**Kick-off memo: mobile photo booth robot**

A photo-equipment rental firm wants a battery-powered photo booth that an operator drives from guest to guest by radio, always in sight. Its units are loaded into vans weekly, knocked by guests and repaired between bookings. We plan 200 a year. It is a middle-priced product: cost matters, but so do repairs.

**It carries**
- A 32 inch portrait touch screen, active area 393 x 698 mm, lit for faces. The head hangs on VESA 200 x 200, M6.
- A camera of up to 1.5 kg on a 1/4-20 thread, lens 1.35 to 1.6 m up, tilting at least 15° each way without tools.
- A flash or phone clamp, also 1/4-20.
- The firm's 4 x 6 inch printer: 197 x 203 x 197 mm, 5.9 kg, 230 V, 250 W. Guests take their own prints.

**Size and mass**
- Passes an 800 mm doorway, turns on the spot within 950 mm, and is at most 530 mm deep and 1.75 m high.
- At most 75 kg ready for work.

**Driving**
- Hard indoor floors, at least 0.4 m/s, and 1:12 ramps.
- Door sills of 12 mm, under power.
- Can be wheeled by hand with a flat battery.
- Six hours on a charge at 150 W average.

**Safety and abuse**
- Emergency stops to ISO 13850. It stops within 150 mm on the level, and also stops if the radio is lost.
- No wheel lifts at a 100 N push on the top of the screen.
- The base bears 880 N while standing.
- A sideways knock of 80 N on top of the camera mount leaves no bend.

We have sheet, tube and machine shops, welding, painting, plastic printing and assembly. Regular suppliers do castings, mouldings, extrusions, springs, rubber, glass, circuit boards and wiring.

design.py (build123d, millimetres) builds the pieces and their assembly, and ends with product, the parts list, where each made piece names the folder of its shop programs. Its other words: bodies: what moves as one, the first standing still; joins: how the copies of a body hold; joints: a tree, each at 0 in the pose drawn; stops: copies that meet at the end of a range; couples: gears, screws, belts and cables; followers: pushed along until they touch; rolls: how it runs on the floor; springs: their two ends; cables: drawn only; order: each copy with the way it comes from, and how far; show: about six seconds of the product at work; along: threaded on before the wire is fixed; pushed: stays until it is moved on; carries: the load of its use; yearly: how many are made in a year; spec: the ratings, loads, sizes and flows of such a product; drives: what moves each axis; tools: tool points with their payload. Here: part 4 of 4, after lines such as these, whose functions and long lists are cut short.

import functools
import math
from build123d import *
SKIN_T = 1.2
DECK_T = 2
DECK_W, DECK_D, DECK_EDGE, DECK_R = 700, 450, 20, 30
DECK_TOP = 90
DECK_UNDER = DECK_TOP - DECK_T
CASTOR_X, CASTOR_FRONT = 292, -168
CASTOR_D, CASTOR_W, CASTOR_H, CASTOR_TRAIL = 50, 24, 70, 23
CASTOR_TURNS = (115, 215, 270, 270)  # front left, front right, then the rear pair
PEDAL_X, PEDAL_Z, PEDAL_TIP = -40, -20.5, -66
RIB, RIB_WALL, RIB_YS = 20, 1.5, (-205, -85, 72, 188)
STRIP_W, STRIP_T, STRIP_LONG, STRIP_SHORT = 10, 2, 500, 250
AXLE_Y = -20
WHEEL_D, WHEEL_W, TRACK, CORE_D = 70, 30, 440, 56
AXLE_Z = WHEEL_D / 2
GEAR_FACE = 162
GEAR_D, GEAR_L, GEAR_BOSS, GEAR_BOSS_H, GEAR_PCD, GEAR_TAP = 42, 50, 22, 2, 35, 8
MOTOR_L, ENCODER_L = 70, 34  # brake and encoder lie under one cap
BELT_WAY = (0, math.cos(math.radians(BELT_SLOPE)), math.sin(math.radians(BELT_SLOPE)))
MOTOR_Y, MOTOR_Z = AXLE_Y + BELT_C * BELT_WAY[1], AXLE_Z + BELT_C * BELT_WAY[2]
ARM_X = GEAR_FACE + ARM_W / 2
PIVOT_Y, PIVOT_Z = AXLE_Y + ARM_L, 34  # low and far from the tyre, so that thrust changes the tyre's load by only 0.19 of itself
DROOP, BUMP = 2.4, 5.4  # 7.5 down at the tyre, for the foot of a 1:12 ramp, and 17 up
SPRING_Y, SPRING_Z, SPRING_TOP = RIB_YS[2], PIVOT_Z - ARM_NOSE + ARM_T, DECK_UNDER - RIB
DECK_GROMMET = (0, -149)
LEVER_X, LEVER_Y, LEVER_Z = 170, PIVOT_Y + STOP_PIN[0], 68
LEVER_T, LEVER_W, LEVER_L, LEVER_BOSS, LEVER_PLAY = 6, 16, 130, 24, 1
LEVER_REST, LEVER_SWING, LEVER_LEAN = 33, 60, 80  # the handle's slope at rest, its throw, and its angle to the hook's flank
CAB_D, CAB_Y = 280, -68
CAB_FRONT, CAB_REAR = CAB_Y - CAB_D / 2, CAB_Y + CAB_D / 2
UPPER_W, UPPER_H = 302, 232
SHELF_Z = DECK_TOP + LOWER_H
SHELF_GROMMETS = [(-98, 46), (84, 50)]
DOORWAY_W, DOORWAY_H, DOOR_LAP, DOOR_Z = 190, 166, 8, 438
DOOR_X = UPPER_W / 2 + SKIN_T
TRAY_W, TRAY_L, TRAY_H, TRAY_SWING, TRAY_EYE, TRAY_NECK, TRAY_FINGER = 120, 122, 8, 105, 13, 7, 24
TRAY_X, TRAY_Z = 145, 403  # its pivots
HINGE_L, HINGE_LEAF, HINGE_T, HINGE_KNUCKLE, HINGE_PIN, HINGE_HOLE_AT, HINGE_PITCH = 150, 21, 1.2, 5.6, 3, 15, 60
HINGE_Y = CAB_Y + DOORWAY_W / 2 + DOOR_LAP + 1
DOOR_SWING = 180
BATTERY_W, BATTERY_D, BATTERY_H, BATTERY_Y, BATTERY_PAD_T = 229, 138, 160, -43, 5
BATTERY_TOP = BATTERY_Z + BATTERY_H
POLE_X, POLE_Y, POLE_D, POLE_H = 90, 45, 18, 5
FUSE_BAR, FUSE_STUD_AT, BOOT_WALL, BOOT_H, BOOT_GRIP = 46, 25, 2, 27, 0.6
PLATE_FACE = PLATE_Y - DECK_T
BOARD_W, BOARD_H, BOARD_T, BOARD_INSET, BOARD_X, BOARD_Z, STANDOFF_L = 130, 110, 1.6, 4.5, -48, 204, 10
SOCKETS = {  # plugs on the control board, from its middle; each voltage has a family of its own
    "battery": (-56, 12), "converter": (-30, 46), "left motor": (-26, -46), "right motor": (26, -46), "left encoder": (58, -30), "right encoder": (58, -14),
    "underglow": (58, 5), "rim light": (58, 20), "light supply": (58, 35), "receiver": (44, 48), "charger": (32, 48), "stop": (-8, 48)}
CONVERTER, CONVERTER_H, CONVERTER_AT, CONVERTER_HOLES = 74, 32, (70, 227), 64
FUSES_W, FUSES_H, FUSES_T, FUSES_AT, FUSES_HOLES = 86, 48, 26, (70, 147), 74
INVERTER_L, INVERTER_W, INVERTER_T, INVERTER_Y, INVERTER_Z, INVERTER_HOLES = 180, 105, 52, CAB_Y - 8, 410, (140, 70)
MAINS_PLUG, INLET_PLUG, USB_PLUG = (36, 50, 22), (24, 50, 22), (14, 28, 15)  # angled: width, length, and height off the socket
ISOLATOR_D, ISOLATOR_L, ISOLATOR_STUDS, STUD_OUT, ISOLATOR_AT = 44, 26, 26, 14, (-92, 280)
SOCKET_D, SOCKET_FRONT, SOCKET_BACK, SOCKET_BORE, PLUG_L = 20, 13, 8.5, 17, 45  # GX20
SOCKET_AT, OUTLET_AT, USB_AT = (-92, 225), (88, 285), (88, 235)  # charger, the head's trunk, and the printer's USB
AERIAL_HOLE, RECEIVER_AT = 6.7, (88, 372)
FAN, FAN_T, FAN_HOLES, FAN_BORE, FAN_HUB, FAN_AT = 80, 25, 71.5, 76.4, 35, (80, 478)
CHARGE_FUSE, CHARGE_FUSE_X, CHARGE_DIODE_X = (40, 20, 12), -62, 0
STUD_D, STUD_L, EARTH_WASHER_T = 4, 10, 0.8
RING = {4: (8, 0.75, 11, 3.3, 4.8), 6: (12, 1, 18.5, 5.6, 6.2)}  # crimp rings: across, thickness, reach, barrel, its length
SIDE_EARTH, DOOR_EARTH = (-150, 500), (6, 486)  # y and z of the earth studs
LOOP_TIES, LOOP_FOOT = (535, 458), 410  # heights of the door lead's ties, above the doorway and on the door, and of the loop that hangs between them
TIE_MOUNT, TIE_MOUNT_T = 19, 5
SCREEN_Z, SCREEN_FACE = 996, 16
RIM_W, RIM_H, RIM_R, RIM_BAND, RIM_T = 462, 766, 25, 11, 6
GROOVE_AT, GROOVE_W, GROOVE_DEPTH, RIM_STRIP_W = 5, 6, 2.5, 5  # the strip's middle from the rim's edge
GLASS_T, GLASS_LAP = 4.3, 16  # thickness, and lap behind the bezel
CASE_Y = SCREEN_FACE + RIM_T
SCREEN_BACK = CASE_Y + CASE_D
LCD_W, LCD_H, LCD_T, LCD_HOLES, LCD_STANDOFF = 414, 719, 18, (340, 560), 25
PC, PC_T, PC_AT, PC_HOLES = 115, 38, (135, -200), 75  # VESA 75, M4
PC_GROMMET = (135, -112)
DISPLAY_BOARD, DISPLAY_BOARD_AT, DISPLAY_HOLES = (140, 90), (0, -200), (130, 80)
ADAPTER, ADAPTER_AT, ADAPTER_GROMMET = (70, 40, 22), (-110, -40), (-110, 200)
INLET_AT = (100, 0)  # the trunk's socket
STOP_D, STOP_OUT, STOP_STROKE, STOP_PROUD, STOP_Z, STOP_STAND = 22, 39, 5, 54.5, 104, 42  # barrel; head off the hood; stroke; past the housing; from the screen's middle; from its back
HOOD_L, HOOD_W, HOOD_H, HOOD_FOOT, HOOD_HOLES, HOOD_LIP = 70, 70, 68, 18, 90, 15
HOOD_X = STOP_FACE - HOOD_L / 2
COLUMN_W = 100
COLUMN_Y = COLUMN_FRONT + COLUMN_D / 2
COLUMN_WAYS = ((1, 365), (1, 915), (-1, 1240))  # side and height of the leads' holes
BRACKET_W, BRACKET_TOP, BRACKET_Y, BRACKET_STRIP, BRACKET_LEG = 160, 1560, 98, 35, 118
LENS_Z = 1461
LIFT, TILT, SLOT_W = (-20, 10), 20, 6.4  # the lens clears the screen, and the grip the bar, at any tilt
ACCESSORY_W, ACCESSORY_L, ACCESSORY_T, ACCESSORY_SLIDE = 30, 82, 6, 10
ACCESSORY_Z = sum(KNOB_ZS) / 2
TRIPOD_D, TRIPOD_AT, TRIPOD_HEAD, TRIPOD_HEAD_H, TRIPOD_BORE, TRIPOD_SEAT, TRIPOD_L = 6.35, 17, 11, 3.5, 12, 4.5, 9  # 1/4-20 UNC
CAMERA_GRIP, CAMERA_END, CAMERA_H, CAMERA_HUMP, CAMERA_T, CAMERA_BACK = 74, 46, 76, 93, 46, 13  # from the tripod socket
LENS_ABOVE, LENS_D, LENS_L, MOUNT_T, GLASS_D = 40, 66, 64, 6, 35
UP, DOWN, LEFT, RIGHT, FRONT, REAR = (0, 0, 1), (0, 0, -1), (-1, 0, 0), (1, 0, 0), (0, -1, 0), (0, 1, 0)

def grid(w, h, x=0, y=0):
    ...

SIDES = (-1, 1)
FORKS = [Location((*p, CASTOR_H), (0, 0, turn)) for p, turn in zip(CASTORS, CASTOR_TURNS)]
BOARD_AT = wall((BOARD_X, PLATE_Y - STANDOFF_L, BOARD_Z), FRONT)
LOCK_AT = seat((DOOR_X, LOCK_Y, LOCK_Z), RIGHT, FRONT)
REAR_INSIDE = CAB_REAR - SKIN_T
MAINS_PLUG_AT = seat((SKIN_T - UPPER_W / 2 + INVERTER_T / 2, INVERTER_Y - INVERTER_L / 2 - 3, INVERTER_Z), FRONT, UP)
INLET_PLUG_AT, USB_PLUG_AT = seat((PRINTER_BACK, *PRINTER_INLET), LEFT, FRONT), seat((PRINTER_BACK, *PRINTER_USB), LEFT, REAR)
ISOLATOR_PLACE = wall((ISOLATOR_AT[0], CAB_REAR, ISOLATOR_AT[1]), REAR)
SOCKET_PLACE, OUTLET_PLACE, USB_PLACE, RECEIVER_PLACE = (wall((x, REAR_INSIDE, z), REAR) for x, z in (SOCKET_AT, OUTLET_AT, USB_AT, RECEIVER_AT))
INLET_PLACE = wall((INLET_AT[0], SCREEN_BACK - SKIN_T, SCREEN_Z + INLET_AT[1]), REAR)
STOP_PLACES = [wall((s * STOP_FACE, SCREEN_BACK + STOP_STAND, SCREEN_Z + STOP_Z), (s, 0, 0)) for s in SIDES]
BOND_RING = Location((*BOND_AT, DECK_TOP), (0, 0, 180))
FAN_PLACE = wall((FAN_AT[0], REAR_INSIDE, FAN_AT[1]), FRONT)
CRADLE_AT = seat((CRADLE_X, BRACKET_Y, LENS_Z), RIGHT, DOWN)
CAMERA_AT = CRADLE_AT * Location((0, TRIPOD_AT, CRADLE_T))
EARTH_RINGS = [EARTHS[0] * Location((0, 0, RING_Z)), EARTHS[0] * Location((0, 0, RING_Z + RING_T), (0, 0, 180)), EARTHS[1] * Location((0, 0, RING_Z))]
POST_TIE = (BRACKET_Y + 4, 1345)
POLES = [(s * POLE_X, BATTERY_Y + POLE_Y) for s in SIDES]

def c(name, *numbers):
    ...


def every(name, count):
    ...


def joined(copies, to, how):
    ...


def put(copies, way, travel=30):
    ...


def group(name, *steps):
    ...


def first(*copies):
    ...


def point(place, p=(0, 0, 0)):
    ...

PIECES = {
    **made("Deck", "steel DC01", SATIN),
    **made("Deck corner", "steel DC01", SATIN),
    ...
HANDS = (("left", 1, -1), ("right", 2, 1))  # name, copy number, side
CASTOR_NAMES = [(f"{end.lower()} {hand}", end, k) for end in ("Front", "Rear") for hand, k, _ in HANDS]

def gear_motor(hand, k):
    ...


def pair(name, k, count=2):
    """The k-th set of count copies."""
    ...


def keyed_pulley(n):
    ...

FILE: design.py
BODIES = {
    "frame": ["Deck-1"],
    # The pins float in their holes. The stop pin is counted with the arm, the other two with the frame
    **{f"{hand} arm": [f"{hand.title()} swing arm-1", f"Pivot pin-{3 * k}", f"E-clip-{3 * k}", *pair("Pivot bush", k), *gear_motor(hand, k), *pair("Gearbox screw", k, 4),
                       *pair("Bearing outer ring", k), f"Belt-{k}"] for hand, k, _ in HANDS},
    **{f"{hand} motor shaft": [f"Gear output-{k}", *keyed_pulley(2 * k - 1)] for hand, k, _ in HANDS},
    **{f"{hand} wheel": [f"Axle-{k}", f"Axle clip-{k}", *pair("Bearing inner ring", k), *keyed_pulley(2 * k), f"Key-{k}", f"Wheel core-{k}", f"Tyre-{k}", f"Wheel washer-{k}", f"Wheel screw-{k}"] for hand, k, _ in HANDS},
    **{f"{hand} lever": [f"Lift lever-{k}", f"Lever hub-{k}"] for hand, k, _ in HANDS},
    **{f"{name} {part}": [f"{end} castor {part}-{k}"] for name, end, k in CASTOR_NAMES for part in ("fork", "wheel")},
    **{f"{hand} pedal": [f"Front castor pedal-{k}"] for hand, k, _ in HANDS},
    "camera": ["Camera plate-1", *every("Tilt pin", 2), "Camera body-1", "Lens-1", "Lens glass-1", "Tripod screw-1", "Knob-1", "Knob washer-1", "Friction washer-1"],
    "accessory plate": ["Accessory plate-1", *every("Accessory knob", 2), *c("Knob washer", 2, 3)],
    "door": ["Door-1", "Print guide-1", "Hinge moving leaf-1", *c("Hinge rivet", 4, 5, 6), "Lock barrel-1", "Lock nut-1", "Earth stud-2", "Earth washer-2", "Earth terminal-3", "Earth nut-2", "Tie mount-7"],
    "tray": ["Print tray-1", *every("Tray nut", 2), *every("Tray washer", 2), *every("Wave washer", 2), *every("Tray screw", 2)],
    "lock plug": ["Lock plug-1", "Lock cam-1", "Cam screw-1"],
    **{f"{hand} stop head": [f"Stop button head-{k}"] for hand, k, _ in HANDS},
    "isolator knob": ["Isolator knob-1"],
    "fan rotor": ["Fan rotor-1"],
}

RAIL_NUTS = {k: pair("Rail nut", k, 4) + pair("Rail nut", k + 2, 4) for _, k, _ in HANDS}
SIDE_NUTS = {  # the panel nuts of each side panel: front pair, rear pair
    side: (pair("Panel nut", n), pair("Panel nut", n + 2)) for side, n in (("Lower side-1", 1), ("Lower side-2", 2), ("Upper left side-1", 5), ("Upper right side-1", 6))}

JOINS = [
    # MIG stitch welds under the deck and on the column, TIG on the corners, spring posts, lift levers and camera bracket, spot welds on the print guide
    *joined(every("Deck corner", 4) + every("Castor rail", 2) + every("Rib", 4) + every("Column pad", 2) + every("Pivot hanger", 4), "Deck-1", "weld"),
    *joined(every("Spring post", 2), "Rib-3", "weld"),
    *[[hanger, rib, "weld"] for hanger in every("Pivot hanger", 4) for rib in c("Rib", 3, 4)],
    *[[rib, rail, "weld"] for rib in every("Rib", 4) for rail in every("Castor rail", 2)],
    *[[f"Lever hub-{k}", f"Lift lever-{k}", "weld"] for _, k, _ in HANDS],
    *joined(["Column foot-1", "Column cap-1", "Screen plate-1"], "Column-1", "weld"),
    *joined(every("Screen corner", 4), "Screen housing-1", "weld"),
    ["Camera bar-1", "Camera post-1", "weld"], ["Print guide-1", "Door-1", "weld"],
    *[j for k, nuts in RAIL_NUTS.items() for j in joined(nuts, f"Castor rail-{k}", "press")],
    *joined(every("Deck nut", 5) + every("Clamp nut", 2) + every("Plate nut", 2) + every("Guard stud", 4), "Deck-1", "press"),
    *joined(every("Board standoff", 4) + every("Unit nut", 4), "Electronics plate-1", "press"),
    *[j for side, (front, rear) in SIDE_NUTS.items() for j in joined(front + rear, side, "press")],
    *[j for hand, k, _ in HANDS for j in joined(pair("Tier nut", k), f"Lower side-{k}", "press") + joined(pair("Lid nut", k), f"Upper {hand} side-1", "press")],
    *[j for _, k, _ in HANDS for j in joined(pair("Cover nut", k, 4), f"Lower side-{k}", "press")],
    *joined(every("Fan nut", 4), "Upper rear-1", "press"), ["Earth stud-1", "Upper left side-1", "press"], ["Earth stud-2", "Door-1", "press"],
    *joined(every("Housing nut", 6) + every("Screen nut", 4) + every("Display standoff", 4) + every("Computer plate nut", 2) + every("Hood nut", 4), "Screen back-1", "press"),
    *joined(every("Cap nut", 2), "Column cap-1", "press"), *joined(every("Tray nut", 2), "Print tray-1", "press"),
    # Bushes are sold s7 for their H7 bore, dowels are m6 and the axles' journals k5; all are drawn at their nominal size
    *[j for hand, k, _ in HANDS for j in joined(pair("Pivot bush", k), f"{hand.title()} swing arm-1", "press") + joined(pair("Bearing inner ring", k), f"Axle-{k}", "press")],
    *joined(every("Tilt pin", 2), "Camera plate-1", "press"),
    # Boots and plugs are pushed on, and stay by friction
    ["Plus boot-1", "Main fuse-1", "press"], ["Minus boot-1", "Battery-1", "press"], ["Mains plug-1", "Inverter-1", "press"], *joined(["Printer plug-1", "Printer USB plug-1"], "Printer-1", "press"),
    # Threadlocker, and retaining compound round the bearings
    *[j for _, k, _ in HANDS for j in ([f"Wheel screw-{k}", f"Axle-{k}", "glue"], [f"Tray screw-{k}", f"Tray nut-{k}", "glue"])],
    *[j for hand, k, _ in HANDS for j in joined(pair("Bearing outer ring", k), f"{hand.title()} swing arm-1", "glue")],
    # Adhesive tape, and elastic adhesive under the diffuser; their thickness is left out
    ["Long underglow-1", "Rib-1", "glue"], ["Long underglow-2", "Rib-4", "glue"],
    *[[f"Short underglow-{k}", f"Castor rail-{k}", "glue"] for _, k, _ in HANDS],
    *joined(["Touch glass-1", "Rim light-1", "Rim diffuser-1"], "Screen housing-1", "glue"),
    ["Battery pad-1", "Deck-1", "glue"], ["Camera adapter-1", "Screen back-1", "glue"], ["Glass gasket-1", "Display panel-1", "glue"], *joined(["Charge fuse-1", "Charge diode-1"], "Battery clamp-1", "glue"),
    *[[mount, on, "glue"] for mount, on in zip(every("Tie mount", 7), ("Electronics plate-1", "Lower rear-1", "Screen back-1", "Camera post-1", "Rib-2", "Upper right side-1", "Door-1"))],
    ["Printer strap-1", "Printer-1", "tie"], ["Printer-1", "Shelf-1", "rests"],
    # Grommets
    *joined(every("Shelf grommet", 2), "Shelf-1", "snap"), *joined(every("Screen grommet", 4), "Screen back-1", "snap"), *joined(every("Column grommet", 3), "Column-1", "snap"),
    ["Deck grommet-1", "Deck-1", "snap"],
]


def hinge(name, on, at, axis, moves=None, **more):
    return {"name": name, "type": "hinge", "on": on, "moves": moves or name, "at": list(at), "axis": list(axis), **more}


def across(fork):
    """The direction of a castor's axle."""
    return point(Location((0, 0, 0), fork.orientation), (0, 100, 0))


JOINTS = [
    *[hinge(f"{hand} swing", "frame", (s * ARM_X, PIVOT_Y, PIVOT_Z), LEFT, f"{hand} arm", range=[-DROOP, BUMP]) for hand, _, s in HANDS],
    *[hinge(f"{hand} lift", "frame", (s * LEVER_X, LEVER_Y, LEVER_Z), RIGHT, f"{hand} lever", range=[0, LEVER_SWING]) for hand, _, s in HANDS],
    *[hinge(f"{hand} wheel", f"{hand} arm", (s * TRACK / 2, AXLE_Y, AXLE_Z), RIGHT) for hand, _, s in HANDS],
    *[hinge(f"{hand} motor shaft", f"{hand} arm", (s * GEAR_FACE, MOTOR_Y, MOTOR_Z), RIGHT) for hand, _, s in HANDS],
    *[hinge(f"{name} swivel", "frame", point(at), UP, f"{name} fork") for (name, _, _), at in zip(CASTOR_NAMES, FORKS)],
    *[hinge(f"{name} wheel", f"{name} fork", point(at, (-CASTOR_TRAIL, 0, CASTOR_D / 2 - CASTOR_H)), across(at)) for (name, _, _), at in zip(CASTOR_NAMES, FORKS)],
    *[hinge(f"{hand} pedal", f"front {hand} fork", point(at, (PEDAL_X, 0, PEDAL_Z)), across(at), range=[-15, 0], holds_by=[f"Front castor pedal-{k}", f"Front castor fork-{k}"]) for (hand, k, _), at in zip(HANDS, FORKS)],
    {"name": "camera", "type": "turn-slide", "on": "frame", "moves": "camera", "at": point(CRADLE_AT), "axis": UP, "about": RIGHT, "range": {"slide": LIFT, "turn": [-TILT, TILT]}, "holds_by": ["Friction washer-1", "Camera post-1"]},
    {"name": "accessory", "type": "slide", "on": "frame", "moves": "accessory plate", "at": [BRACKET_W / 2, BRACKET_Y, ACCESSORY_Z], "axis": UP, "range": [-ACCESSORY_SLIDE, ACCESSORY_SLIDE], "holds_by": ["Accessory plate-1", "Camera bar-1"]},
    hinge("door", "frame", (DOOR_X + HINGE_KNUCKLE / 2, HINGE_Y, DOOR_Z), UP, range=[0, DOOR_SWING], after={"lock": 90}, holds_by="hand"),
    hinge("tray", "door", (TRAY_X, CAB_Y, TRAY_Z), REAR, range=[0, TRAY_SWING], holds_by=["Wave washer-1", "Print guide-1"]),
    hinge("lock", "door", point(LOCK_AT), RIGHT, "lock plug", range=[0, 90], holds_by=["Lock plug-1", "Lock barrel-1"]),
    *[{"name": f"{hand} stop button", "type": "slide", "on": "frame", "moves": f"{hand} stop head", "at": point(at), "axis": (-s, 0, 0), "range": [0, STOP_STROKE], "holds_by": [f"Stop button head-{k}", f"Stop button body-{k}"]}
      for (hand, k, s), at in zip(HANDS, STOP_PLACES)],
    hinge("isolator", "frame", point(ISOLATOR_PLACE), REAR, "isolator knob", range=[0, 90], holds_by=["Isolator knob-1", "Isolator body-1"]),
    hinge("fan", "frame", point(FAN_PLACE), REAR, "fan rotor"),
]

STOPS = [
    *[{"joint": f"{hand} swing", "at": BUMP, "between": [f"{hand.title()} swing arm-1", f"Spring post-{k}"]} for hand, k, _ in HANDS],
    *[{"joint": f"{hand} swing", "at": -DROOP, "between": [f"Pivot pin-{3 * k}", f"Pivot hanger-{2 * k}"]} for hand, k, _ in HANDS],
    *[{"joint": f"{hand} lift", "at": at, "between": [f"Lift lever-{k}", "Deck-1"]} for hand, k, _ in HANDS for at in (0, LEVER_SWING)],
    *[{"joint": "camera.turn", "at": -s * TILT, "between": [f"Tilt pin-{k}", "Camera post-1"]} for _, k, s in HANDS],
    *[{"joint": "camera.slide", "at": at, "between": ["Knob-1", "Camera post-1"]} for at in LIFT],
    *[{"joint": "accessory", "at": -s * ACCESSORY_SLIDE, "between": [f"Accessory knob-{k}", "Camera bar-1"]} for _, k, s in HANDS],
    {"joint": "door", "at": 0, "between": ["Door-1", "Upper right side-1"]},
    *[{"joint": "tray", "at": at, "between": ["Print tray-1", "Door-1"]} for at in (0, TRAY_SWING)],
]


def cable(d, colour, *points):
    """A lead through points on the frame, or (body, point); at each it heads from the one before to the one after."""
    stations = [p if isinstance(p[0], str) else ("frame", p) for p in points]
    way = [Vector(p) for _, p in stations]
    legs = [(b - a).normalized() for a, b in zip(way, way[1:])]
    heads = [legs[0], *[(a + b).normalized() for a, b in zip(legs, legs[1:])], legs[-1]]
    return {"d": d, "finish": f"{colour} rubber", "through": [[body, list(p), [round(v, 3) for v in h]] for (body, p), h in zip(stations, heads)]}


def plug(name, out=0, beside=0):
    """A point on the axis of a socket of the control board."""
    x, y = SOCKETS[name]
    return tuple(point(BOARD_AT, (x, y + beside, BOARD_T + 2 + out)))


def through_deck(dx, dy):
    return [(DECK_GROMMET[0] + dx, DECK_GROMMET[1] + dy, z) for z in (DECK_TOP + 8, DECK_UNDER - 3)]


def through_shelf(k, dx, dy):
    return [(SHELF_GROMMETS[k][0] + dx, SHELF_GROMMETS[k][1] + dy, SHELF_Z + dz) for dz in (-5, 7)]


def column_way(k, dy, dz):
    """Out through a hole in the column's side."""
    side, z = COLUMN_WAYS[k]
    return [(side * (COLUMN_W / 2 + out), COLUMN_Y + dy, z + dz) for out in (-7, 5)]


def on_back(x, z, y):
    return (x, y, SCREEN_Z + z)


def to_computer(dx, dy, socket):
    """From inside the screen, out through the grommet and down into a socket of the computer."""
    x, z, level = PC_GROMMET[0] + dx, PC_GROMMET[1] + dy, SCREEN_BACK + DECK_T + PC_T / 2
    return [on_back(x, z, 72), on_back(x, z, 82), on_back((x + PC_AT[0] + 18 * socket) / 2, z - 14, level), on_back(PC_AT[0] + 18 * socket, PC_AT[1] + PC / 2 - 1, level)]


def to_display(socket):
    x, z = DISPLAY_BOARD_AT[0] + 26 * socket, DISPLAY_BOARD_AT[1] + DISPLAY_BOARD[1] / 2
    return [on_back(x, z + 25, 62), on_back(x, z, 62)]


def to_hood(side, dx):
    """From inside the screen, through a grommet and on to a terminal of the stop button."""
    return [on_back(side * (HOOD_X + dx), STOP_Z + dz, y) for dz, y in ((-20, 62), (-2, 72), (0, 82), (0, SCREEN_BACK + STOP_STAND - 9))]


def behind(at, dx, dz, out=0):
    """A point on a contact at the back of a socket in the cabinet's rear."""
    return (at[0] + dx, REAR_INSIDE - SOCKET_BACK - out, at[1] + dz)


def from_inlet(dx, dz):
    return [on_back(INLET_AT[0] + dx * k, INLET_AT[1] + dz * k, y) for k, y in ((1, SCREEN_BACK - SKIN_T - SOCKET_BACK), (2.5, 58))]


def lead_end(place, plug_size):
    """Where the lead leaves an angled plug, and a point 12 further on."""
    w, length, h = plug_size
    return [tuple(point(place, (length - w / 2 + out, 0, h / 2))) for out in (0, 12)]


def to_minus(dx, dz):
    return [(POLE_X + dx * k, POLES[1][1] + out, POLE_Z + dz * k) for out, k in ((20, 1), (4, 0.5))]


def to_plus(dx):
    return [(FUSE_STUD_AT - POLE_X + dx, POLES[0][1] + out, POLE_Z + 15.5) for out in (16, 2)]


POLE_Z = BATTERY_TOP + POLE_H
ISOLATOR_IN, ISOLATOR_OUT = ((ISOLATOR_AT[0] + s * ISOLATOR_STUDS / 2, CAB_REAR - ISOLATOR_L - STUD_OUT / 2, ISOLATOR_AT[1]) for s in (1, -1))
INVERTER_PLUS, INVERTER_MINUS = ((SKIN_T - UPPER_W / 2 + INVERTER_T / 2, INVERTER_Y + INVERTER_L / 2 + 8, INVERTER_Z + dz) for dz in (-25, 25))
FUSE_WAYS = [(FUSES_AT[0] + 10 * k - 25, PLATE_FACE - 10, FUSES_AT[1] - FUSES_H / 2) for k in range(6)]
CHARGE_FUSE_ENDS, CHARGE_DIODE_ENDS = ([(x + s * CHARGE_FUSE[0] / 2, BATTERY_Y, BATTERY_TOP + DECK_T + CHARGE_FUSE[2] / 2) for s in SIDES] for x in (CHARGE_FUSE_X, CHARGE_DIODE_X))
EARTH_ENDS = [tuple(point(at, (RING[STUD_D][2], 0, RING[STUD_D][3] / 2))) for at in EARTH_RINGS]
BOND_END = tuple(point(BOND_RING, (RING[6][2], 0, RING[6][3] / 2)))
MOTOR_PLUG = (GEAR_FACE - GEAR_L - MOTOR_L - ENCODER_L / 2, MOTOR_Y - GEAR_D / 2 - 2, MOTOR_Z)
LOOP_X, LOOP_Y = DOOR_X - SKIN_T - TIE_MOUNT_T - 1.3, DOOR_EARTH[0]  # the door's lead, where it lies on its tie mount
PLUG_TAILS = [tuple(point(at, (0, 0, PLUG_L + 1))) for at in (OUTLET_PLACE, INLET_PLACE)]

# Rails
#   25.6 V, 60 A: battery, main fuse, isolator; on to the inverter (600 W, 28 A, 10 mm2) and the control board (20 A, 6 mm2). Minus is bonded to the deck (6 mm2).
#   29.2 V, 5 A: charger, through the socket (10 A), a blocking diode and its own 7.5 A fuse to the main fuse's stud. The diode keeps the socket's pins dead.
#   25.6 V, 15 A: fuse F1 and relays K1 and K2 in series, for both wheel motors (2.5 A rated; the drivers limit each to 4 A, which gives 4.3 N m at the wheel).
#   25.6 V, 1 A: fuse F3, for the stop buttons' two channels, the relays' coils and the brakes (0.2 A each).
#   12 V, 20 A: converter, behind F2 (10 A); the fuse block feeds display (5 A), computer (3 A), lights (3 A), camera adapter (1.3 A) and fan (0.2 A).
#   5 V, 1 A: regulator on the board, for controller, watchdog, encoders and receiver.
#   230 V, 2.6 A: inverter, for the printer. Its earth goes to a stud on the upper left side, and on to the door's; the other panels are bonded by their screws, on masked seats.
# Loads and inputs
#   Left motor: driver U1 (6 A), plug J2. Right motor: U2, plug J3. Their brakes: Q3, on the same plugs and leads. Encoders: J5 and J6, to the controller.
#   Stop buttons: J7, through the trunk, both buttons in series on each channel. Channel 1 feeds the coil of K1, channel 2 that of K2 and the brakes.
#   Receiver: J8. Charger's third pin: J9. Rim light and underglow: J11 and J12, fed through J10.
#   A stop button, a pulled trunk, a lost radio or a hung controller drops both relays, and the spring brakes stop it from full speed in about 100 mm.
#   Trunk, 15 cores of 0.75 mm2: display 4, computer 2, camera adapter 2, rim light 3, stop buttons 3, frame 1.
#   Computer: HDMI and USB to the display board, USB to the printer, and USB to the camera for trigger, live view and pictures.
# A cable tie on each tie mount relieves the leads beside it. The ties, the small plugs and the battery leads' lugs are not drawn
CABLES = [
    # Battery and charger
    cable(7, "red", *to_plus(-2)[::-1], (-73, 32, 278), ISOLATOR_IN),
    cable(7, "red", ISOLATOR_OUT, (-104, 43, 305), *through_shelf(0, -4, -3), (-114, 48, 366), (-121, 36, 381), INVERTER_PLUS),
    cable(7, "black", *to_minus(-5, 11)[::-1], (66, 40, 284), (20, 40, 300), (-45, 40, 298), (-80, 44, 306), *through_shelf(0, 5, 0), (-104, 52, 395), (-120, 40, 426), INVERTER_MINUS),
    cable(5.5, "red", ISOLATOR_OUT, (-112, 28, 300), (-112, -10, 312), (-110, -130, 308), (-116, -176, 270), (-112, -178, 228), plug("battery", 20, -3.6), plug("battery", 0, -3.6)),
    cable(5.5, "black", *to_minus(5, 12)[::-1], (96, 30, 292), (92, 14, 310), (40, -50, 312), (-50, -130, 306), (-92, -188, 262), plug("battery", 22, 3.6), plug("battery", 0, 3.6)),
    cable(5.5, "black", *to_minus(5, 4)[::-1], (94, 40, 248), (70, 44, 200), (50, 46, 130), (58, 48, 100), BOND_END),
    cable(3, "red", behind(SOCKET_AT, 4.8, 2.8, 5), (-78, 40, 234), (-30, 34, 250), (20, 26, 268), (42, -14, 280), (38, -40, 275), CHARGE_DIODE_ENDS[1]),
    cable(3, "red", CHARGE_DIODE_ENDS[0], CHARGE_FUSE_ENDS[1]),
    cable(3, "red", CHARGE_FUSE_ENDS[0], (-96, -42, 272), (-92, -22, 290), (-62, 20, 298), (-56, 26, 282), *to_plus(4)),
    cable(3, "black", behind(SOCKET_AT, 0, -5.5, 5), (-80, 40, 222), (0, 34, 230), (70, 34, 246), (82, 32, 258), *to_minus(-5, 3)),
    cable(2, "black", plug("charger"), plug("charger", 14), (-16, -158, 274), (-18, -130, 292), (-30, -20, 296), (-40, 32, 280), (-60, 46, 246), (-90, 44, 234), behind(SOCKET_AT, -4.8, 2.8, 5)),
    # Converter, lights, fan and receiver
    cable(5, "black", plug("converter"), plug("converter", 22), (-55, -182, 268), (30, -178, 284), (52, -152, 280), (56, -144, CONVERTER_AT[1] + CONVERTER / 2)),
    cable(6, "black", (CONVERTER_AT[0], -142, CONVERTER_AT[1] - CONVERTER / 2), (FUSES_AT[0], -142, FUSES_AT[1] + FUSES_H / 2)),
    cable(4, "black", FUSE_WAYS[0], (42, -150, 117), (28, -172, 134), (22, -176, 209), plug("light supply", 16), plug("light supply")),
    cable(3, "black", plug("underglow"), plug("underglow", 18), (22, -172, 184), (10, -158, 124), *through_deck(0, -6), (-10, -157, 72), (-60, -157, 70), (-196, -157, 70), (-214, -168, 68), (-228, -188, 65), (-STRIP_LONG / 2, RIB_YS[0] + STRIP_W / 2, 66)),
    *[cable(3, "black", (s * STRIP_LONG / 2, RIB_YS[0], 66), (s * 256, -192, 65), (s * 252, -140, 65), (s * 275, -130, 66), (s * CASTOR_X, -STRIP_SHORT / 2, 68)) for s in SIDES],
    cable(3, "black", (CASTOR_X, STRIP_SHORT / 2, 68), (275, 130, 66), (254, 140, 65), (256, 176, 65), (STRIP_LONG / 2, RIB_YS[-1], 66)),
    cable(3, "black", FUSE_WAYS[5], (98, -144, 109), (128, -146, 113), (140, -100, 170), (140, 10, 280), (108, 44, 306), *through_shelf(1, 5, 0), (104, 44, 390), (FAN_AT[0] + 10, 60, 420), (FAN_AT[0], 66, FAN_AT[1] - FAN / 2)),
    cable(3, "grey", plug("receiver"), plug("receiver", 14), (-2, -160, 276), (8, -130, 316), (60, -20, 322), (78, 34, 316), *through_shelf(1, -3, -4), (84, 58, 348), (RECEIVER_AT[0], 62, RECEIVER_AT[1] - 14)),
    # Motors with their brakes, and encoders
    *[cable(5.5, "black", plug(f"{hand} motor"), plug(f"{hand} motor", 18), (BOARD_X + s * 26 + 8, -174, 144), (s * 4 - 3, -156, 116), *through_deck(s * 4.5, -1), (s * 4.5, -134, 62), (s * 4.5, RIB_YS[1] - 10, 58),
            (s * 18, -60, 46), (f"{hand} arm", (s * 30, -22, 46)), (f"{hand} arm", (s * (MOTOR_PLUG[0] + 5), *MOTOR_PLUG[1:]))) for hand, _, s in HANDS],
    *[cable(3, "grey", plug(f"{hand} encoder"), plug(f"{hand} encoder", 14), (17 + s * 2, -166, 154), (s * 3 + 6, -146, 119), *through_deck(s * 3.5, 5), (s * 2, -130, 66), (s * 1.6, RIB_YS[1], 60),
            (s * 8, -58, 46), (f"{hand} arm", (s * 19, -22, 46)), (f"{hand} arm", (s * (MOTOR_PLUG[0] - 6), *MOTOR_PLUG[1:]))) for hand, _, s in HANDS],
    # Printer and earth
    cable(6, "black", *lead_end(MAINS_PLUG_AT, MAINS_PLUG), (-114, -188, 480), (-94, -180, 496), *lead_end(INLET_PLUG_AT, INLET_PLUG)[::-1]),
    cable(2.5, "green", (-143, INVERTER_Y - INVERTER_L / 2, 448), (-143, -178, 456), (-143, -176, 472), (-146, -156, 477), EARTH_ENDS[0]),
    # The door's earth is tied above the doorway and on the door; 170 of fine-stranded lead hang between the ties, and the open door takes 100
    cable(2.5, "green", EARTH_ENDS[1], (-143, -146, 530), (-115, -120, 546), (-40, -40, 548), (90, 0, 548), (130, LOOP_Y, 552), *[(LOOP_X - SKIN_T, LOOP_Y, LOOP_TIES[0] + dz) for dz in (5, -5)],
          *[("door", (LOOP_X - dx, LOOP_Y + dy, LOOP_FOOT + dz)) for dx, dy, dz in ((16, 10, 12), (8, 5, 0), (0, 0, 12))], *[("door", (LOOP_X, LOOP_Y, LOOP_TIES[1] + dz)) for dz in (-5, 5)], ("door", EARTH_ENDS[2])),
    cable(4, "grey", *lead_end(USB_PLUG_AT, USB_PLUG), (-72, 44, 372), (50, 50, 360), (76, 53, 350), *through_shelf(1, -3, 4)[::-1], (62, 52, 304), (56, 46, 262), (76, 42, 238), behind(USB_AT, 0, 0)),
    # To the trunk's outlet: display, computer, camera adapter, rim light and stop buttons
    cable(5, "black", FUSE_WAYS[1], (62, -150, 105), (122, -152, 105), (138, -134, 119), (140, -100, 145), (140, -10, 215), (128, 30, 256), (102, 44, 276), behind(OUTLET_AT, 4, -4)),
    cable(4, "black", FUSE_WAYS[2], (72, -148, 109), (126, -148, 121), (134, -100, 159), (134, 10, 250), (108, 42, 282), behind(OUTLET_AT, 5, 1)),
    cable(3, "black", FUSE_WAYS[3], (82, -146, 112), (124, -146, 129), (132, -100, 171), (132, 10, 262), (106, 42, 290), behind(OUTLET_AT, 2, 5)),
    cable(3, "black", plug("rim light"), plug("rim light", 20), (20, -168, 262), (22, -134, 296), (36, -40, 300), (46, 40, 304), (70, 48, 294), behind(OUTLET_AT, -3, 4)),
    cable(4, "black", plug("stop"), plug("stop", 16), (-54, -168, 276), (-44, -130, 296), (20, -30, 302), (40, 46, 298), (68, 48, 286), behind(OUTLET_AT, -5, -1)),
    # Through the column: the trunk, and the printer's and the camera's USB
    cable(9, "black", PLUG_TAILS[0], (92, 132, 290), (102, 150, 322), (94, 128, 358), (72, 108, 363), *column_way(0, 0, -2)[::-1], (10, 105, 386), (8, 105, 450), (8, 105, 830), (10, 105, 894), *column_way(1, 0, 2),
          (76, 108, 918), (102, 134, 922), (112, 158, 960), (104, 140, 991), PLUG_TAILS[1]),
    cable(4, "grey", (USB_AT[0], REAR_INSIDE + 3, USB_AT[1]), (USB_AT[0], 112, USB_AT[1]), (78, 134, 262), (76, 126, 330), *column_way(0, 9, -7)[::-1], (20, 116, 378), (24, 116, 450), (24, 116, 830), (26, 114, 890), *column_way(1, 8, -7),
          (110, 108, 912), (146, 102, 896), on_back(PC_AT[0] + 18, PC_AT[1] + PC / 2 - 1, SCREEN_BACK + DECK_T + PC_T / 2)),
    cable(3.5, "black", on_back(PC_AT[0], PC_AT[1] + PC / 2 - 1, SCREEN_BACK + DECK_T + PC_T / 2), (128, 110, 884), (96, 100, 908), *column_way(1, -9, 6)[::-1], (22, 96, 946), (0, 100, 1050), (-20, COLUMN_Y, 1205), *column_way(2, 0, 0),
          (-67, 116, 1247), (-63, 138, 1270), (-52, 146, 1315), (-36, 136, 1360), ("camera", (-32, 104, 1388)), ("camera", (-32, 100, LENS_Z - CAMERA_END))),

    # In the head: supplies, stop buttons, HDMI, touch USB, panel and touch tails, and the camera's supply with its service loop
    cable(5, "black", *from_inlet(-3, -4), on_back(50, -38, 62), on_back(-20, -90, 62), *to_display(-1.5)),
    cable(4, "black", *from_inlet(3, -4), on_back(122, -60, 58), on_back(134, -100, 58), *to_computer(3, 4, 2)),
    cable(3, "black", *from_inlet(-5.5, 0), on_back(-20, -12, 62), on_back(ADAPTER_AT[0] + ADAPTER[0] / 2, ADAPTER_AT[1], 64)),
    cable(3, "black", *from_inlet(-4, 4), on_back(40, -8, 56), on_back(-85, -150, 60), on_back(-70, -330, 58), on_back(-12, -375, 55), on_back(0, GROOVE_AT - RIM_H / 2, 32), on_back(0, GROOVE_AT - RIM_H / 2, CASE_Y)),
    cable(4, "black", *from_inlet(4, 4), on_back(150, 56, 58), *to_hood(1, 4)),
    cable(4, "black", *to_hood(1, -4)[::-1], on_back(130, 62, 62), on_back(0, 50, 62), on_back(-130, 62, 62), *to_hood(-1, 0)),
    cable(5, "black", *to_display(0.5)[::-1], on_back(50, -112, 62), on_back(118, -114, 58), *to_computer(-2, -4, -1)),
    cable(3, "grey", *to_display(1.5)[::-1], on_back(66, -120, 66), on_back(116, -108, 64), *to_computer(-5, 3, -2)),
    cable(1, "white", on_back(0, -243, 62), on_back(0, -262, 58), on_back(0, -275, SCREEN_BACK - SKIN_T - LCD_STANDOFF)),
    cable(1, "white", on_back(14, -243, 62), on_back(30, -345, 58), on_back(30, -364, 53), on_back(30, -363, CASE_Y + SKIN_T + GLASS_T)),
    cable(4, "black", on_back(ADAPTER_AT[0], ADAPTER_AT[1] + ADAPTER[1] / 2, 64), on_back(-122, 100, 62), on_back(-112, 184, 59), on_back(*ADAPTER_GROMMET, 73), on_back(*ADAPTER_GROMMET, 82), on_back(-106, 226, 106), (-94, 110, 1285),
          (-BRACKET_W / 2 - TIE_MOUNT_T - 2.5, POST_TIE[0] + 6, POST_TIE[1]), (-89, 84, 1400),  # the camera's loop passes in front of the post, clear of it at every height and tilt
          *[("camera", p) for p in ((-97, 56, 1450), (-85, 43, 1491), (-66, 42, 1514), (-47, 52, 1527), (-40, 69, 1536), (-40, 87, 1540), (-40, 100, 1535))]),
]


def drive_steps(hand, k, s):
    """The lever goes up through its slot upright, and is laid down. The axle is pushed through the pulley that hangs in the belt, and the gear motor is slid back to tension that.
    The arm is hung on its pivot pin, then pressed up against its spring until the stop pin goes in."""
    out, back, ahead = (s, 0, 0), (-s, 0, 0), [-v for v in BELT_WAY]
    bushes, pins = pair("Pivot bush", k), pair("Pivot pin", k, 3)
    bearings = [[f"Bearing {part} ring-{n}" for part in ("outer", "inner")] for n in (2 * k - 1, 2 * k)]
    (motor_pulley, motor_key, motor_screw), (axle_pulley, axle_key, axle_screw) = keyed_pulley(2 * k - 1), keyed_pulley(2 * k)
    return [
        group(f"{hand} lever", first(f"Lift lever-{k}"), put(f"Lever hub-{k}", out, 40)),
        {**put(f"@{hand} lever", DOWN, LEVER_L + 20), "turn": {"at": [0, LEVER_Y, LEVER_Z], "axis": RIGHT, "angle": 90 - LEVER_REST}}, put(pins[0], back, 70),
        put(f"Spring-{k}", DOWN, 70),
        group(f"{hand} gear motor", first(*gear_motor(hand, k), f"Gear output-{k}"), put(motor_key, BELT_WAY, 10)),
        group(f"{hand} axle", first(f"Axle-{k}"), put(bearings[1], back, 50), put([axle_key, f"Key-{k}"], BELT_WAY, 10)),
        group(f"{hand} drive", first(f"{hand.title()} swing arm-1"), put(bushes[0], back), put(bushes[1], out), put(f"@{hand} gear motor", back, 40), put(pair("Gearbox screw", k, 4), out, 50),
              put(motor_pulley, out, 40), put(motor_screw, ahead, 8), {"put": [f"Belt-{k}"], "in_place": "threaded"}, put(axle_pulley, ahead, 40),
              put(f"@{hand} axle", out, 50), put(bearings[0], back), put(f"Axle clip-{k}", ahead, 15), put(axle_screw, ahead, 15),
              put([f"Wheel core-{k}", f"Tyre-{k}"], out, 40), put(f"Wheel washer-{k}", out), put(f"Wheel screw-{k}", out)),
        put(f"@{hand} drive", DOWN, 80), put(pins[1], back, 70), put(pins[2], back, 70), *[put(clip, DOWN, 12) for clip in pair("E-clip", k, 3)]]


def earth_steps(k, terminals, way):
    return [put(copy, way, 15) for copy in (f"Earth washer-{k}", *terminals, f"Earth nut-{k}")]


def side_steps(side, *more):
    front, rear = SIDE_NUTS[side]
    return group(side, first(side), put(front, REAR, 10), put(rear, FRONT, 10), *more)


# The screws of castors, drives, column foot, screen and camera bracket go in with medium threadlocker.
# Cabinet, column and screen are each wired on the bench, the column's three leads drawn through its side holes; they meet only by plugs on the outside.
ORDER = [
    first("Deck-1"),
    put(every("Deck corner", 4), DOWN),
    *[group(f"{hand} rail", first(f"Castor rail-{k}"), put(RAIL_NUTS[k], UP, 20)) for hand, k, _ in HANDS],
    put("@left rail", DOWN), put("@right rail", DOWN), put(every("Column pad", 2), DOWN), put(every("Rib", 4), DOWN), put(every("Pivot hanger", 4) + every("Spring post", 2), DOWN, 80),
    put(every("Deck nut", 5) + every("Clamp nut", 2) + every("Plate nut", 2), DOWN), put(every("Guard stud", 4), UP, 15), put("Deck grommet-1", UP, 10), put("Tie mount-5", DOWN),
    *[put([f"{end} castor {part}-{k}" for part in ("plate", "fork", "wheel", "pedal")[:4 if end == "Front" else 3]], DOWN) for _, end, k in CASTOR_NAMES],
    *[{"put": c("Castor screw", *range(k, 17, 4)), "path": [[0, 0, -10.3], [x, y, 0], [0, 0, -70]]} for k, (x, y) in enumerate(grid(80, 80), 1)],
    put(every("Long underglow", 2) + every("Short underglow", 2), DOWN),

    *[step for hand in HANDS for step in drive_steps(*hand)],
    put("Drive guard-1", DOWN, 80), put(every("Guard nut", 4), DOWN, 15),

    group("plate", first("Electronics plate-1"), put(every("Board standoff", 4) + every("Unit nut", 4), REAR, 15)),
    put("@plate", UP), put(every("Plate screw", 2), UP), put(["Control board-1", "Converter-1", "Fuse block-1", "Tie mount-1"], FRONT), put(every("Board screw", 4) + every("Unit screw", 4), FRONT),
    put("Battery pad-1", UP), put("Battery-1", UP, 180), put(every("Clamp rod", 2), UP, 190), put(every("Jam nut", 2), UP, 190),
    put("Battery clamp-1", UP), put(every("Rod nut", 2), UP), put(["Main fuse-1", "Charge fuse-1", "Charge diode-1"], UP), put(every("Terminal screw", 2), UP), put(["Plus boot-1", "Minus boot-1"], UP),
    put("Bond terminal-1", UP), put("Bond screw-1", UP),

    *[side_steps(f"Lower side-{k}", put(pair("Tier nut", k), DOWN, 10), put(pair("Cover nut", k, 4), (-s, 0, 0), 10)) for _, k, s in HANDS],
    put("@Lower side-1", LEFT, 40), put("@Lower side-2", RIGHT, 40), put(every("Cabinet screw", 4), UP, 15),
    group("shelf", first("Shelf-1"), put(every("Shelf grommet", 2), UP, 10)),
    put("@shelf", UP),
    side_steps("Upper left side-1", put(pair("Lid nut", 1), RIGHT, 10), put("Earth stud-1", LEFT, 15), *earth_steps(1, c("Earth terminal", 1, 2), RIGHT)),
    side_steps("Upper right side-1", put(pair("Lid nut", 2), LEFT, 10), put("Tie mount-6", LEFT, 10)),
    put("@Upper left side-1", UP), put("@Upper right side-1", UP), put(every("Tier screw", 4), UP, 15),
    group("tray", first("Print tray-1"), put("Tray nut-1", REAR, 10), put("Tray nut-2", FRONT, 10)),
    group("door", first("Door-1"), put("Print guide-1", LEFT), put("Earth stud-2", RIGHT, 15), *earth_steps(2, ["Earth terminal-3"], LEFT), put("Tie mount-7", LEFT, 10),
          put("@tray", RIGHT), put(every("Tray washer", 2), LEFT), *[put(f"{name}-{k}", (0, s, 0), 15) for _, k, s in HANDS for name in ("Wave washer", "Tray screw")],
          put(["Hinge moving leaf-1", "Hinge fixed leaf-1"], RIGHT), put(c("Hinge rivet", 4, 5, 6), RIGHT),
          put(["Lock barrel-1", "Lock plug-1"], RIGHT), put("Lock nut-1", LEFT)),
    put("@door", RIGHT, 40), put(c("Hinge rivet", 1, 2, 3), RIGHT), {"put": ["Lock cam-1"], "path": [[-20, 0, 0], [0, -120, 0]]}, {"put": ["Cam screw-1"], "path": [[-20, 0, 0], [0, -120, 0]]},
    group("inverter", first("Inverter-1"), put("Mains plug-1", FRONT)),
    {"put": ["@inverter"], "path": [[35, 0, 0], [0, -260, 0]]}, put(every("Inverter screw", 4), LEFT),
    group("printer", first("Printer-1"), put(["Printer plug-1", "Printer USB plug-1"], LEFT, 15)),
    put("@printer", UP, 240), {"put": ["Printer strap-1"], "in_place": "threaded"},
    group("lower rear", first("Lower rear-1"), put("Tie mount-2", FRONT), put(["Isolator body-1", "Isolator knob-1"], REAR, 50), put("Isolator nut-1", FRONT, 50),
          put(["Charge socket-1", "Trunk outlet-1", "USB socket-1"], FRONT), put(["Charge socket nut-1", *every("Socket nut", 2)], REAR)),
    group("upper rear", first("Upper rear-1"), put("Receiver-1", FRONT), put("Receiver nut-1", REAR), put("Aerial-1", REAR),
          put(every("Fan nut", 4), REAR, 10), put(["Fan frame-1", "Fan rotor-1"], FRONT), put(every("Fan screw", 4), FRONT, 40)),
    group("lower front", first("Lower front-1"), put(["Handle frame-1", "Handle grip-1"], FRONT), put("Handle stiffener-1", REAR), put(every("Handle screw", 2), REAR)),
    put("@lower rear", REAR, 50), put("@upper rear", REAR, 60), put(pair("Panel screw", 2, 4) + pair("Panel screw", 4, 4), REAR),
    put("@lower front", FRONT), put("Upper front-1", FRONT), put(pair("Panel screw", 1, 4) + pair("Panel screw", 3, 4), FRONT),
    put("Lid-1", UP), put(pair("Lid screw", 1), LEFT), put(pair("Lid screw", 2), RIGHT),
    *[put(copies, (s, 0, 0)) for _, k, s in HANDS for copies in (f"Service cover-{k}", pair("Cover screw", k, 4))],

    group("cap", first("Column cap-1"), put(every("Cap nut", 2), RIGHT, 10)),
    group("column", first("Column foot-1"), put("Column-1", UP), put("@cap", UP, 70), put("Screen plate-1", FRONT), put(every("Column grommet", 2), RIGHT, 10), put("Column grommet-3", LEFT, 10)),
    put("@column", REAR, 160), put(every("Foot screw", 4), UP),

    group("bezel", first("Screen housing-1"), put(every("Screen corner", 4), REAR, 60), put("Touch glass-1", REAR, 60), put("Rim light-1", FRONT), put("Rim diffuser-1", FRONT)),
    group("panel", first("Display panel-1"), put(every("Panel standoff", 4), REAR), put("Glass gasket-1", FRONT)),
    group("computer", first("Computer-1"), put("Computer plate-1", FRONT), put(every("Computer screw", 4), FRONT)),
    *[group(f"{hand} stop", first(f"Stop hood-{k}"), put([f"Stop button body-{k}", f"Stop button head-{k}"], (s, 0, 0)),
            *[{"put": [f"Stop button {part}-{k}"], "path": [[-16 * s, 0, 0], [0, -HOOD_H, 0]]} for part in ("nut", "contacts")]) for hand, k, s in HANDS],
    group("screen", first("Screen back-1"), put(pair("Housing nut", 1, 3), RIGHT, 10), put(pair("Housing nut", 2, 3), LEFT, 10), put(every("Screen nut", 4) + every("Computer plate nut", 2) + every("Hood nut", 4), FRONT),
          put(every("Display standoff", 4) + every("Screen grommet", 4), REAR), put("Trunk inlet-1", FRONT), put("Socket nut-3", REAR), put("@left stop", REAR), put("@right stop", REAR), put(every("Hood screw", 4), REAR),
          put(["Display board-1", "Camera adapter-1", "Tie mount-3"], FRONT), put(every("Display screw", 4), FRONT),
          put("@panel", FRONT), put(every("Standoff screw", 4), REAR), put("@bezel", FRONT, 70), put(pair("Housing screw", 1, 3), LEFT), put(pair("Housing screw", 2, 3), RIGHT)),
    put("@screen", FRONT, 80), put(every("Screen screw", 4), REAR), put("@computer", REAR, 50), put(every("Computer plate screw", 2), REAR),
    put(["Trunk plug-1", "Trunk coupler-1"], REAR),

    group("bracket", first("Camera post-1"), put("Camera bar-1", UP), put("Tie mount-4", LEFT)),
    put("@bracket", UP, 70), put(every("Bracket screw", 2), LEFT),
    put("Accessory plate-1", LEFT), put(c("Knob washer", 2, 3), RIGHT), put(every("Accessory knob", 2), RIGHT),
    group("cradle", first("Camera plate-1"), put(every("Tilt pin", 2), LEFT, 15)),
    group("camera", first("Camera body-1", "Lens-1", "Lens glass-1"), put("@cradle", LEFT), put("Tripod screw-1", LEFT)),
    put("Friction washer-1", RIGHT), {"put": ["@camera"], "path": [[8, 0, 0], [0, -120, 0]]}, put("Knob washer-1", LEFT), put("Knob-1", LEFT),
]

DRIVE_UP = 600


def trailing(heading):
    """The swivels, with each castor's wheel behind it; heading is the way of travel, in degrees from +x."""
    return {f"{name} swivel": heading - turn for (name, _, _), turn in zip(CASTOR_NAMES, CASTOR_TURNS)}


product = {
    "name": "Mobile photo booth robot",
    "yearly": 200,
    "pieces": PIECES,
    "bodies": BODIES,
    "joins": JOINS,
    "joints": JOINTS,
    "stops": STOPS,
    "couples": [{"follows": f"{hand} motor shaft", "drive": f"{hand} wheel", "between": pair("Pulley", k), "belt": f"Belt-{k}"} for hand, k, _ in HANDS],
    "followers": [{"joint": f"{hand} swing", "between": [f"Pivot pin-{3 * k}", f"Lift lever-{k}"], "pushed": True} for hand, k, _ in HANDS],
    "springs": [{"copy": f"Spring-{k}", "from": ["frame", [s * ARM_X, SPRING_Y, SPRING_TOP]], "to": [f"{hand} arm", [s * ARM_X, SPRING_Y, SPRING_Z]]} for hand, k, s in HANDS],
    "drives": [{"joint": f"{hand} wheel", "by": [f"{hand.title()} gearbox-1", f"Gear output-{k}"], "rated": 2.6, "peak": 4.3, "speed": 720, "brake": True} for hand, k, _ in HANDS],
    "rolls": {"along": FRONT, "wheels": [[f"{hand} wheel", f"Tyre-{k}"] for hand, k, _ in HANDS] + [[f"{name} wheel", f"{end} castor wheel-{k}"] for name, end, k in CASTOR_NAMES]},
    "tools": [{"on": "Camera plate-1", "at": point(CAMERA_AT, (0, -TRIPOD_AT, LENS_ABOVE)), "payload_kg": 1.5}],
    "cables": CABLES,
    "order": ORDER,
    "carries": [{"on": ["Deck-1"], "newtons": 880}, {"on": ["Camera plate-1"], "newtons": 15}],
    "show": [
        {"light": True, "move": trailing(270), "seconds": 0.6},
        {"move": {"roll": DRIVE_UP}, "seconds": 1.6},
        {"move": {"camera.slide": LIFT[0], "tray": TRAY_SWING}, "seconds": 0.6},
        {"move": {"camera.slide": 0}, "seconds": 0.5},
        {"move": {"camera.turn": 15}, "seconds": 0.5},
        {"move": {"camera.turn": -15}, "seconds": 0.6},
        {"move": {"camera.turn": 0, **trailing(90)}, "seconds": 0.5},
        {"move": {"roll": 0}, "seconds": 1.6},
    ],
    "spec": {"grams": 62000, "size": [DECK_W, None, BRACKET_TOP], "volts": 25.6, "watts": 150, "run_hours": 6,
             "mates": [["Screen back-1", "VESA 200"], ["Accessory plate-1", "1/4-20"]]},
}
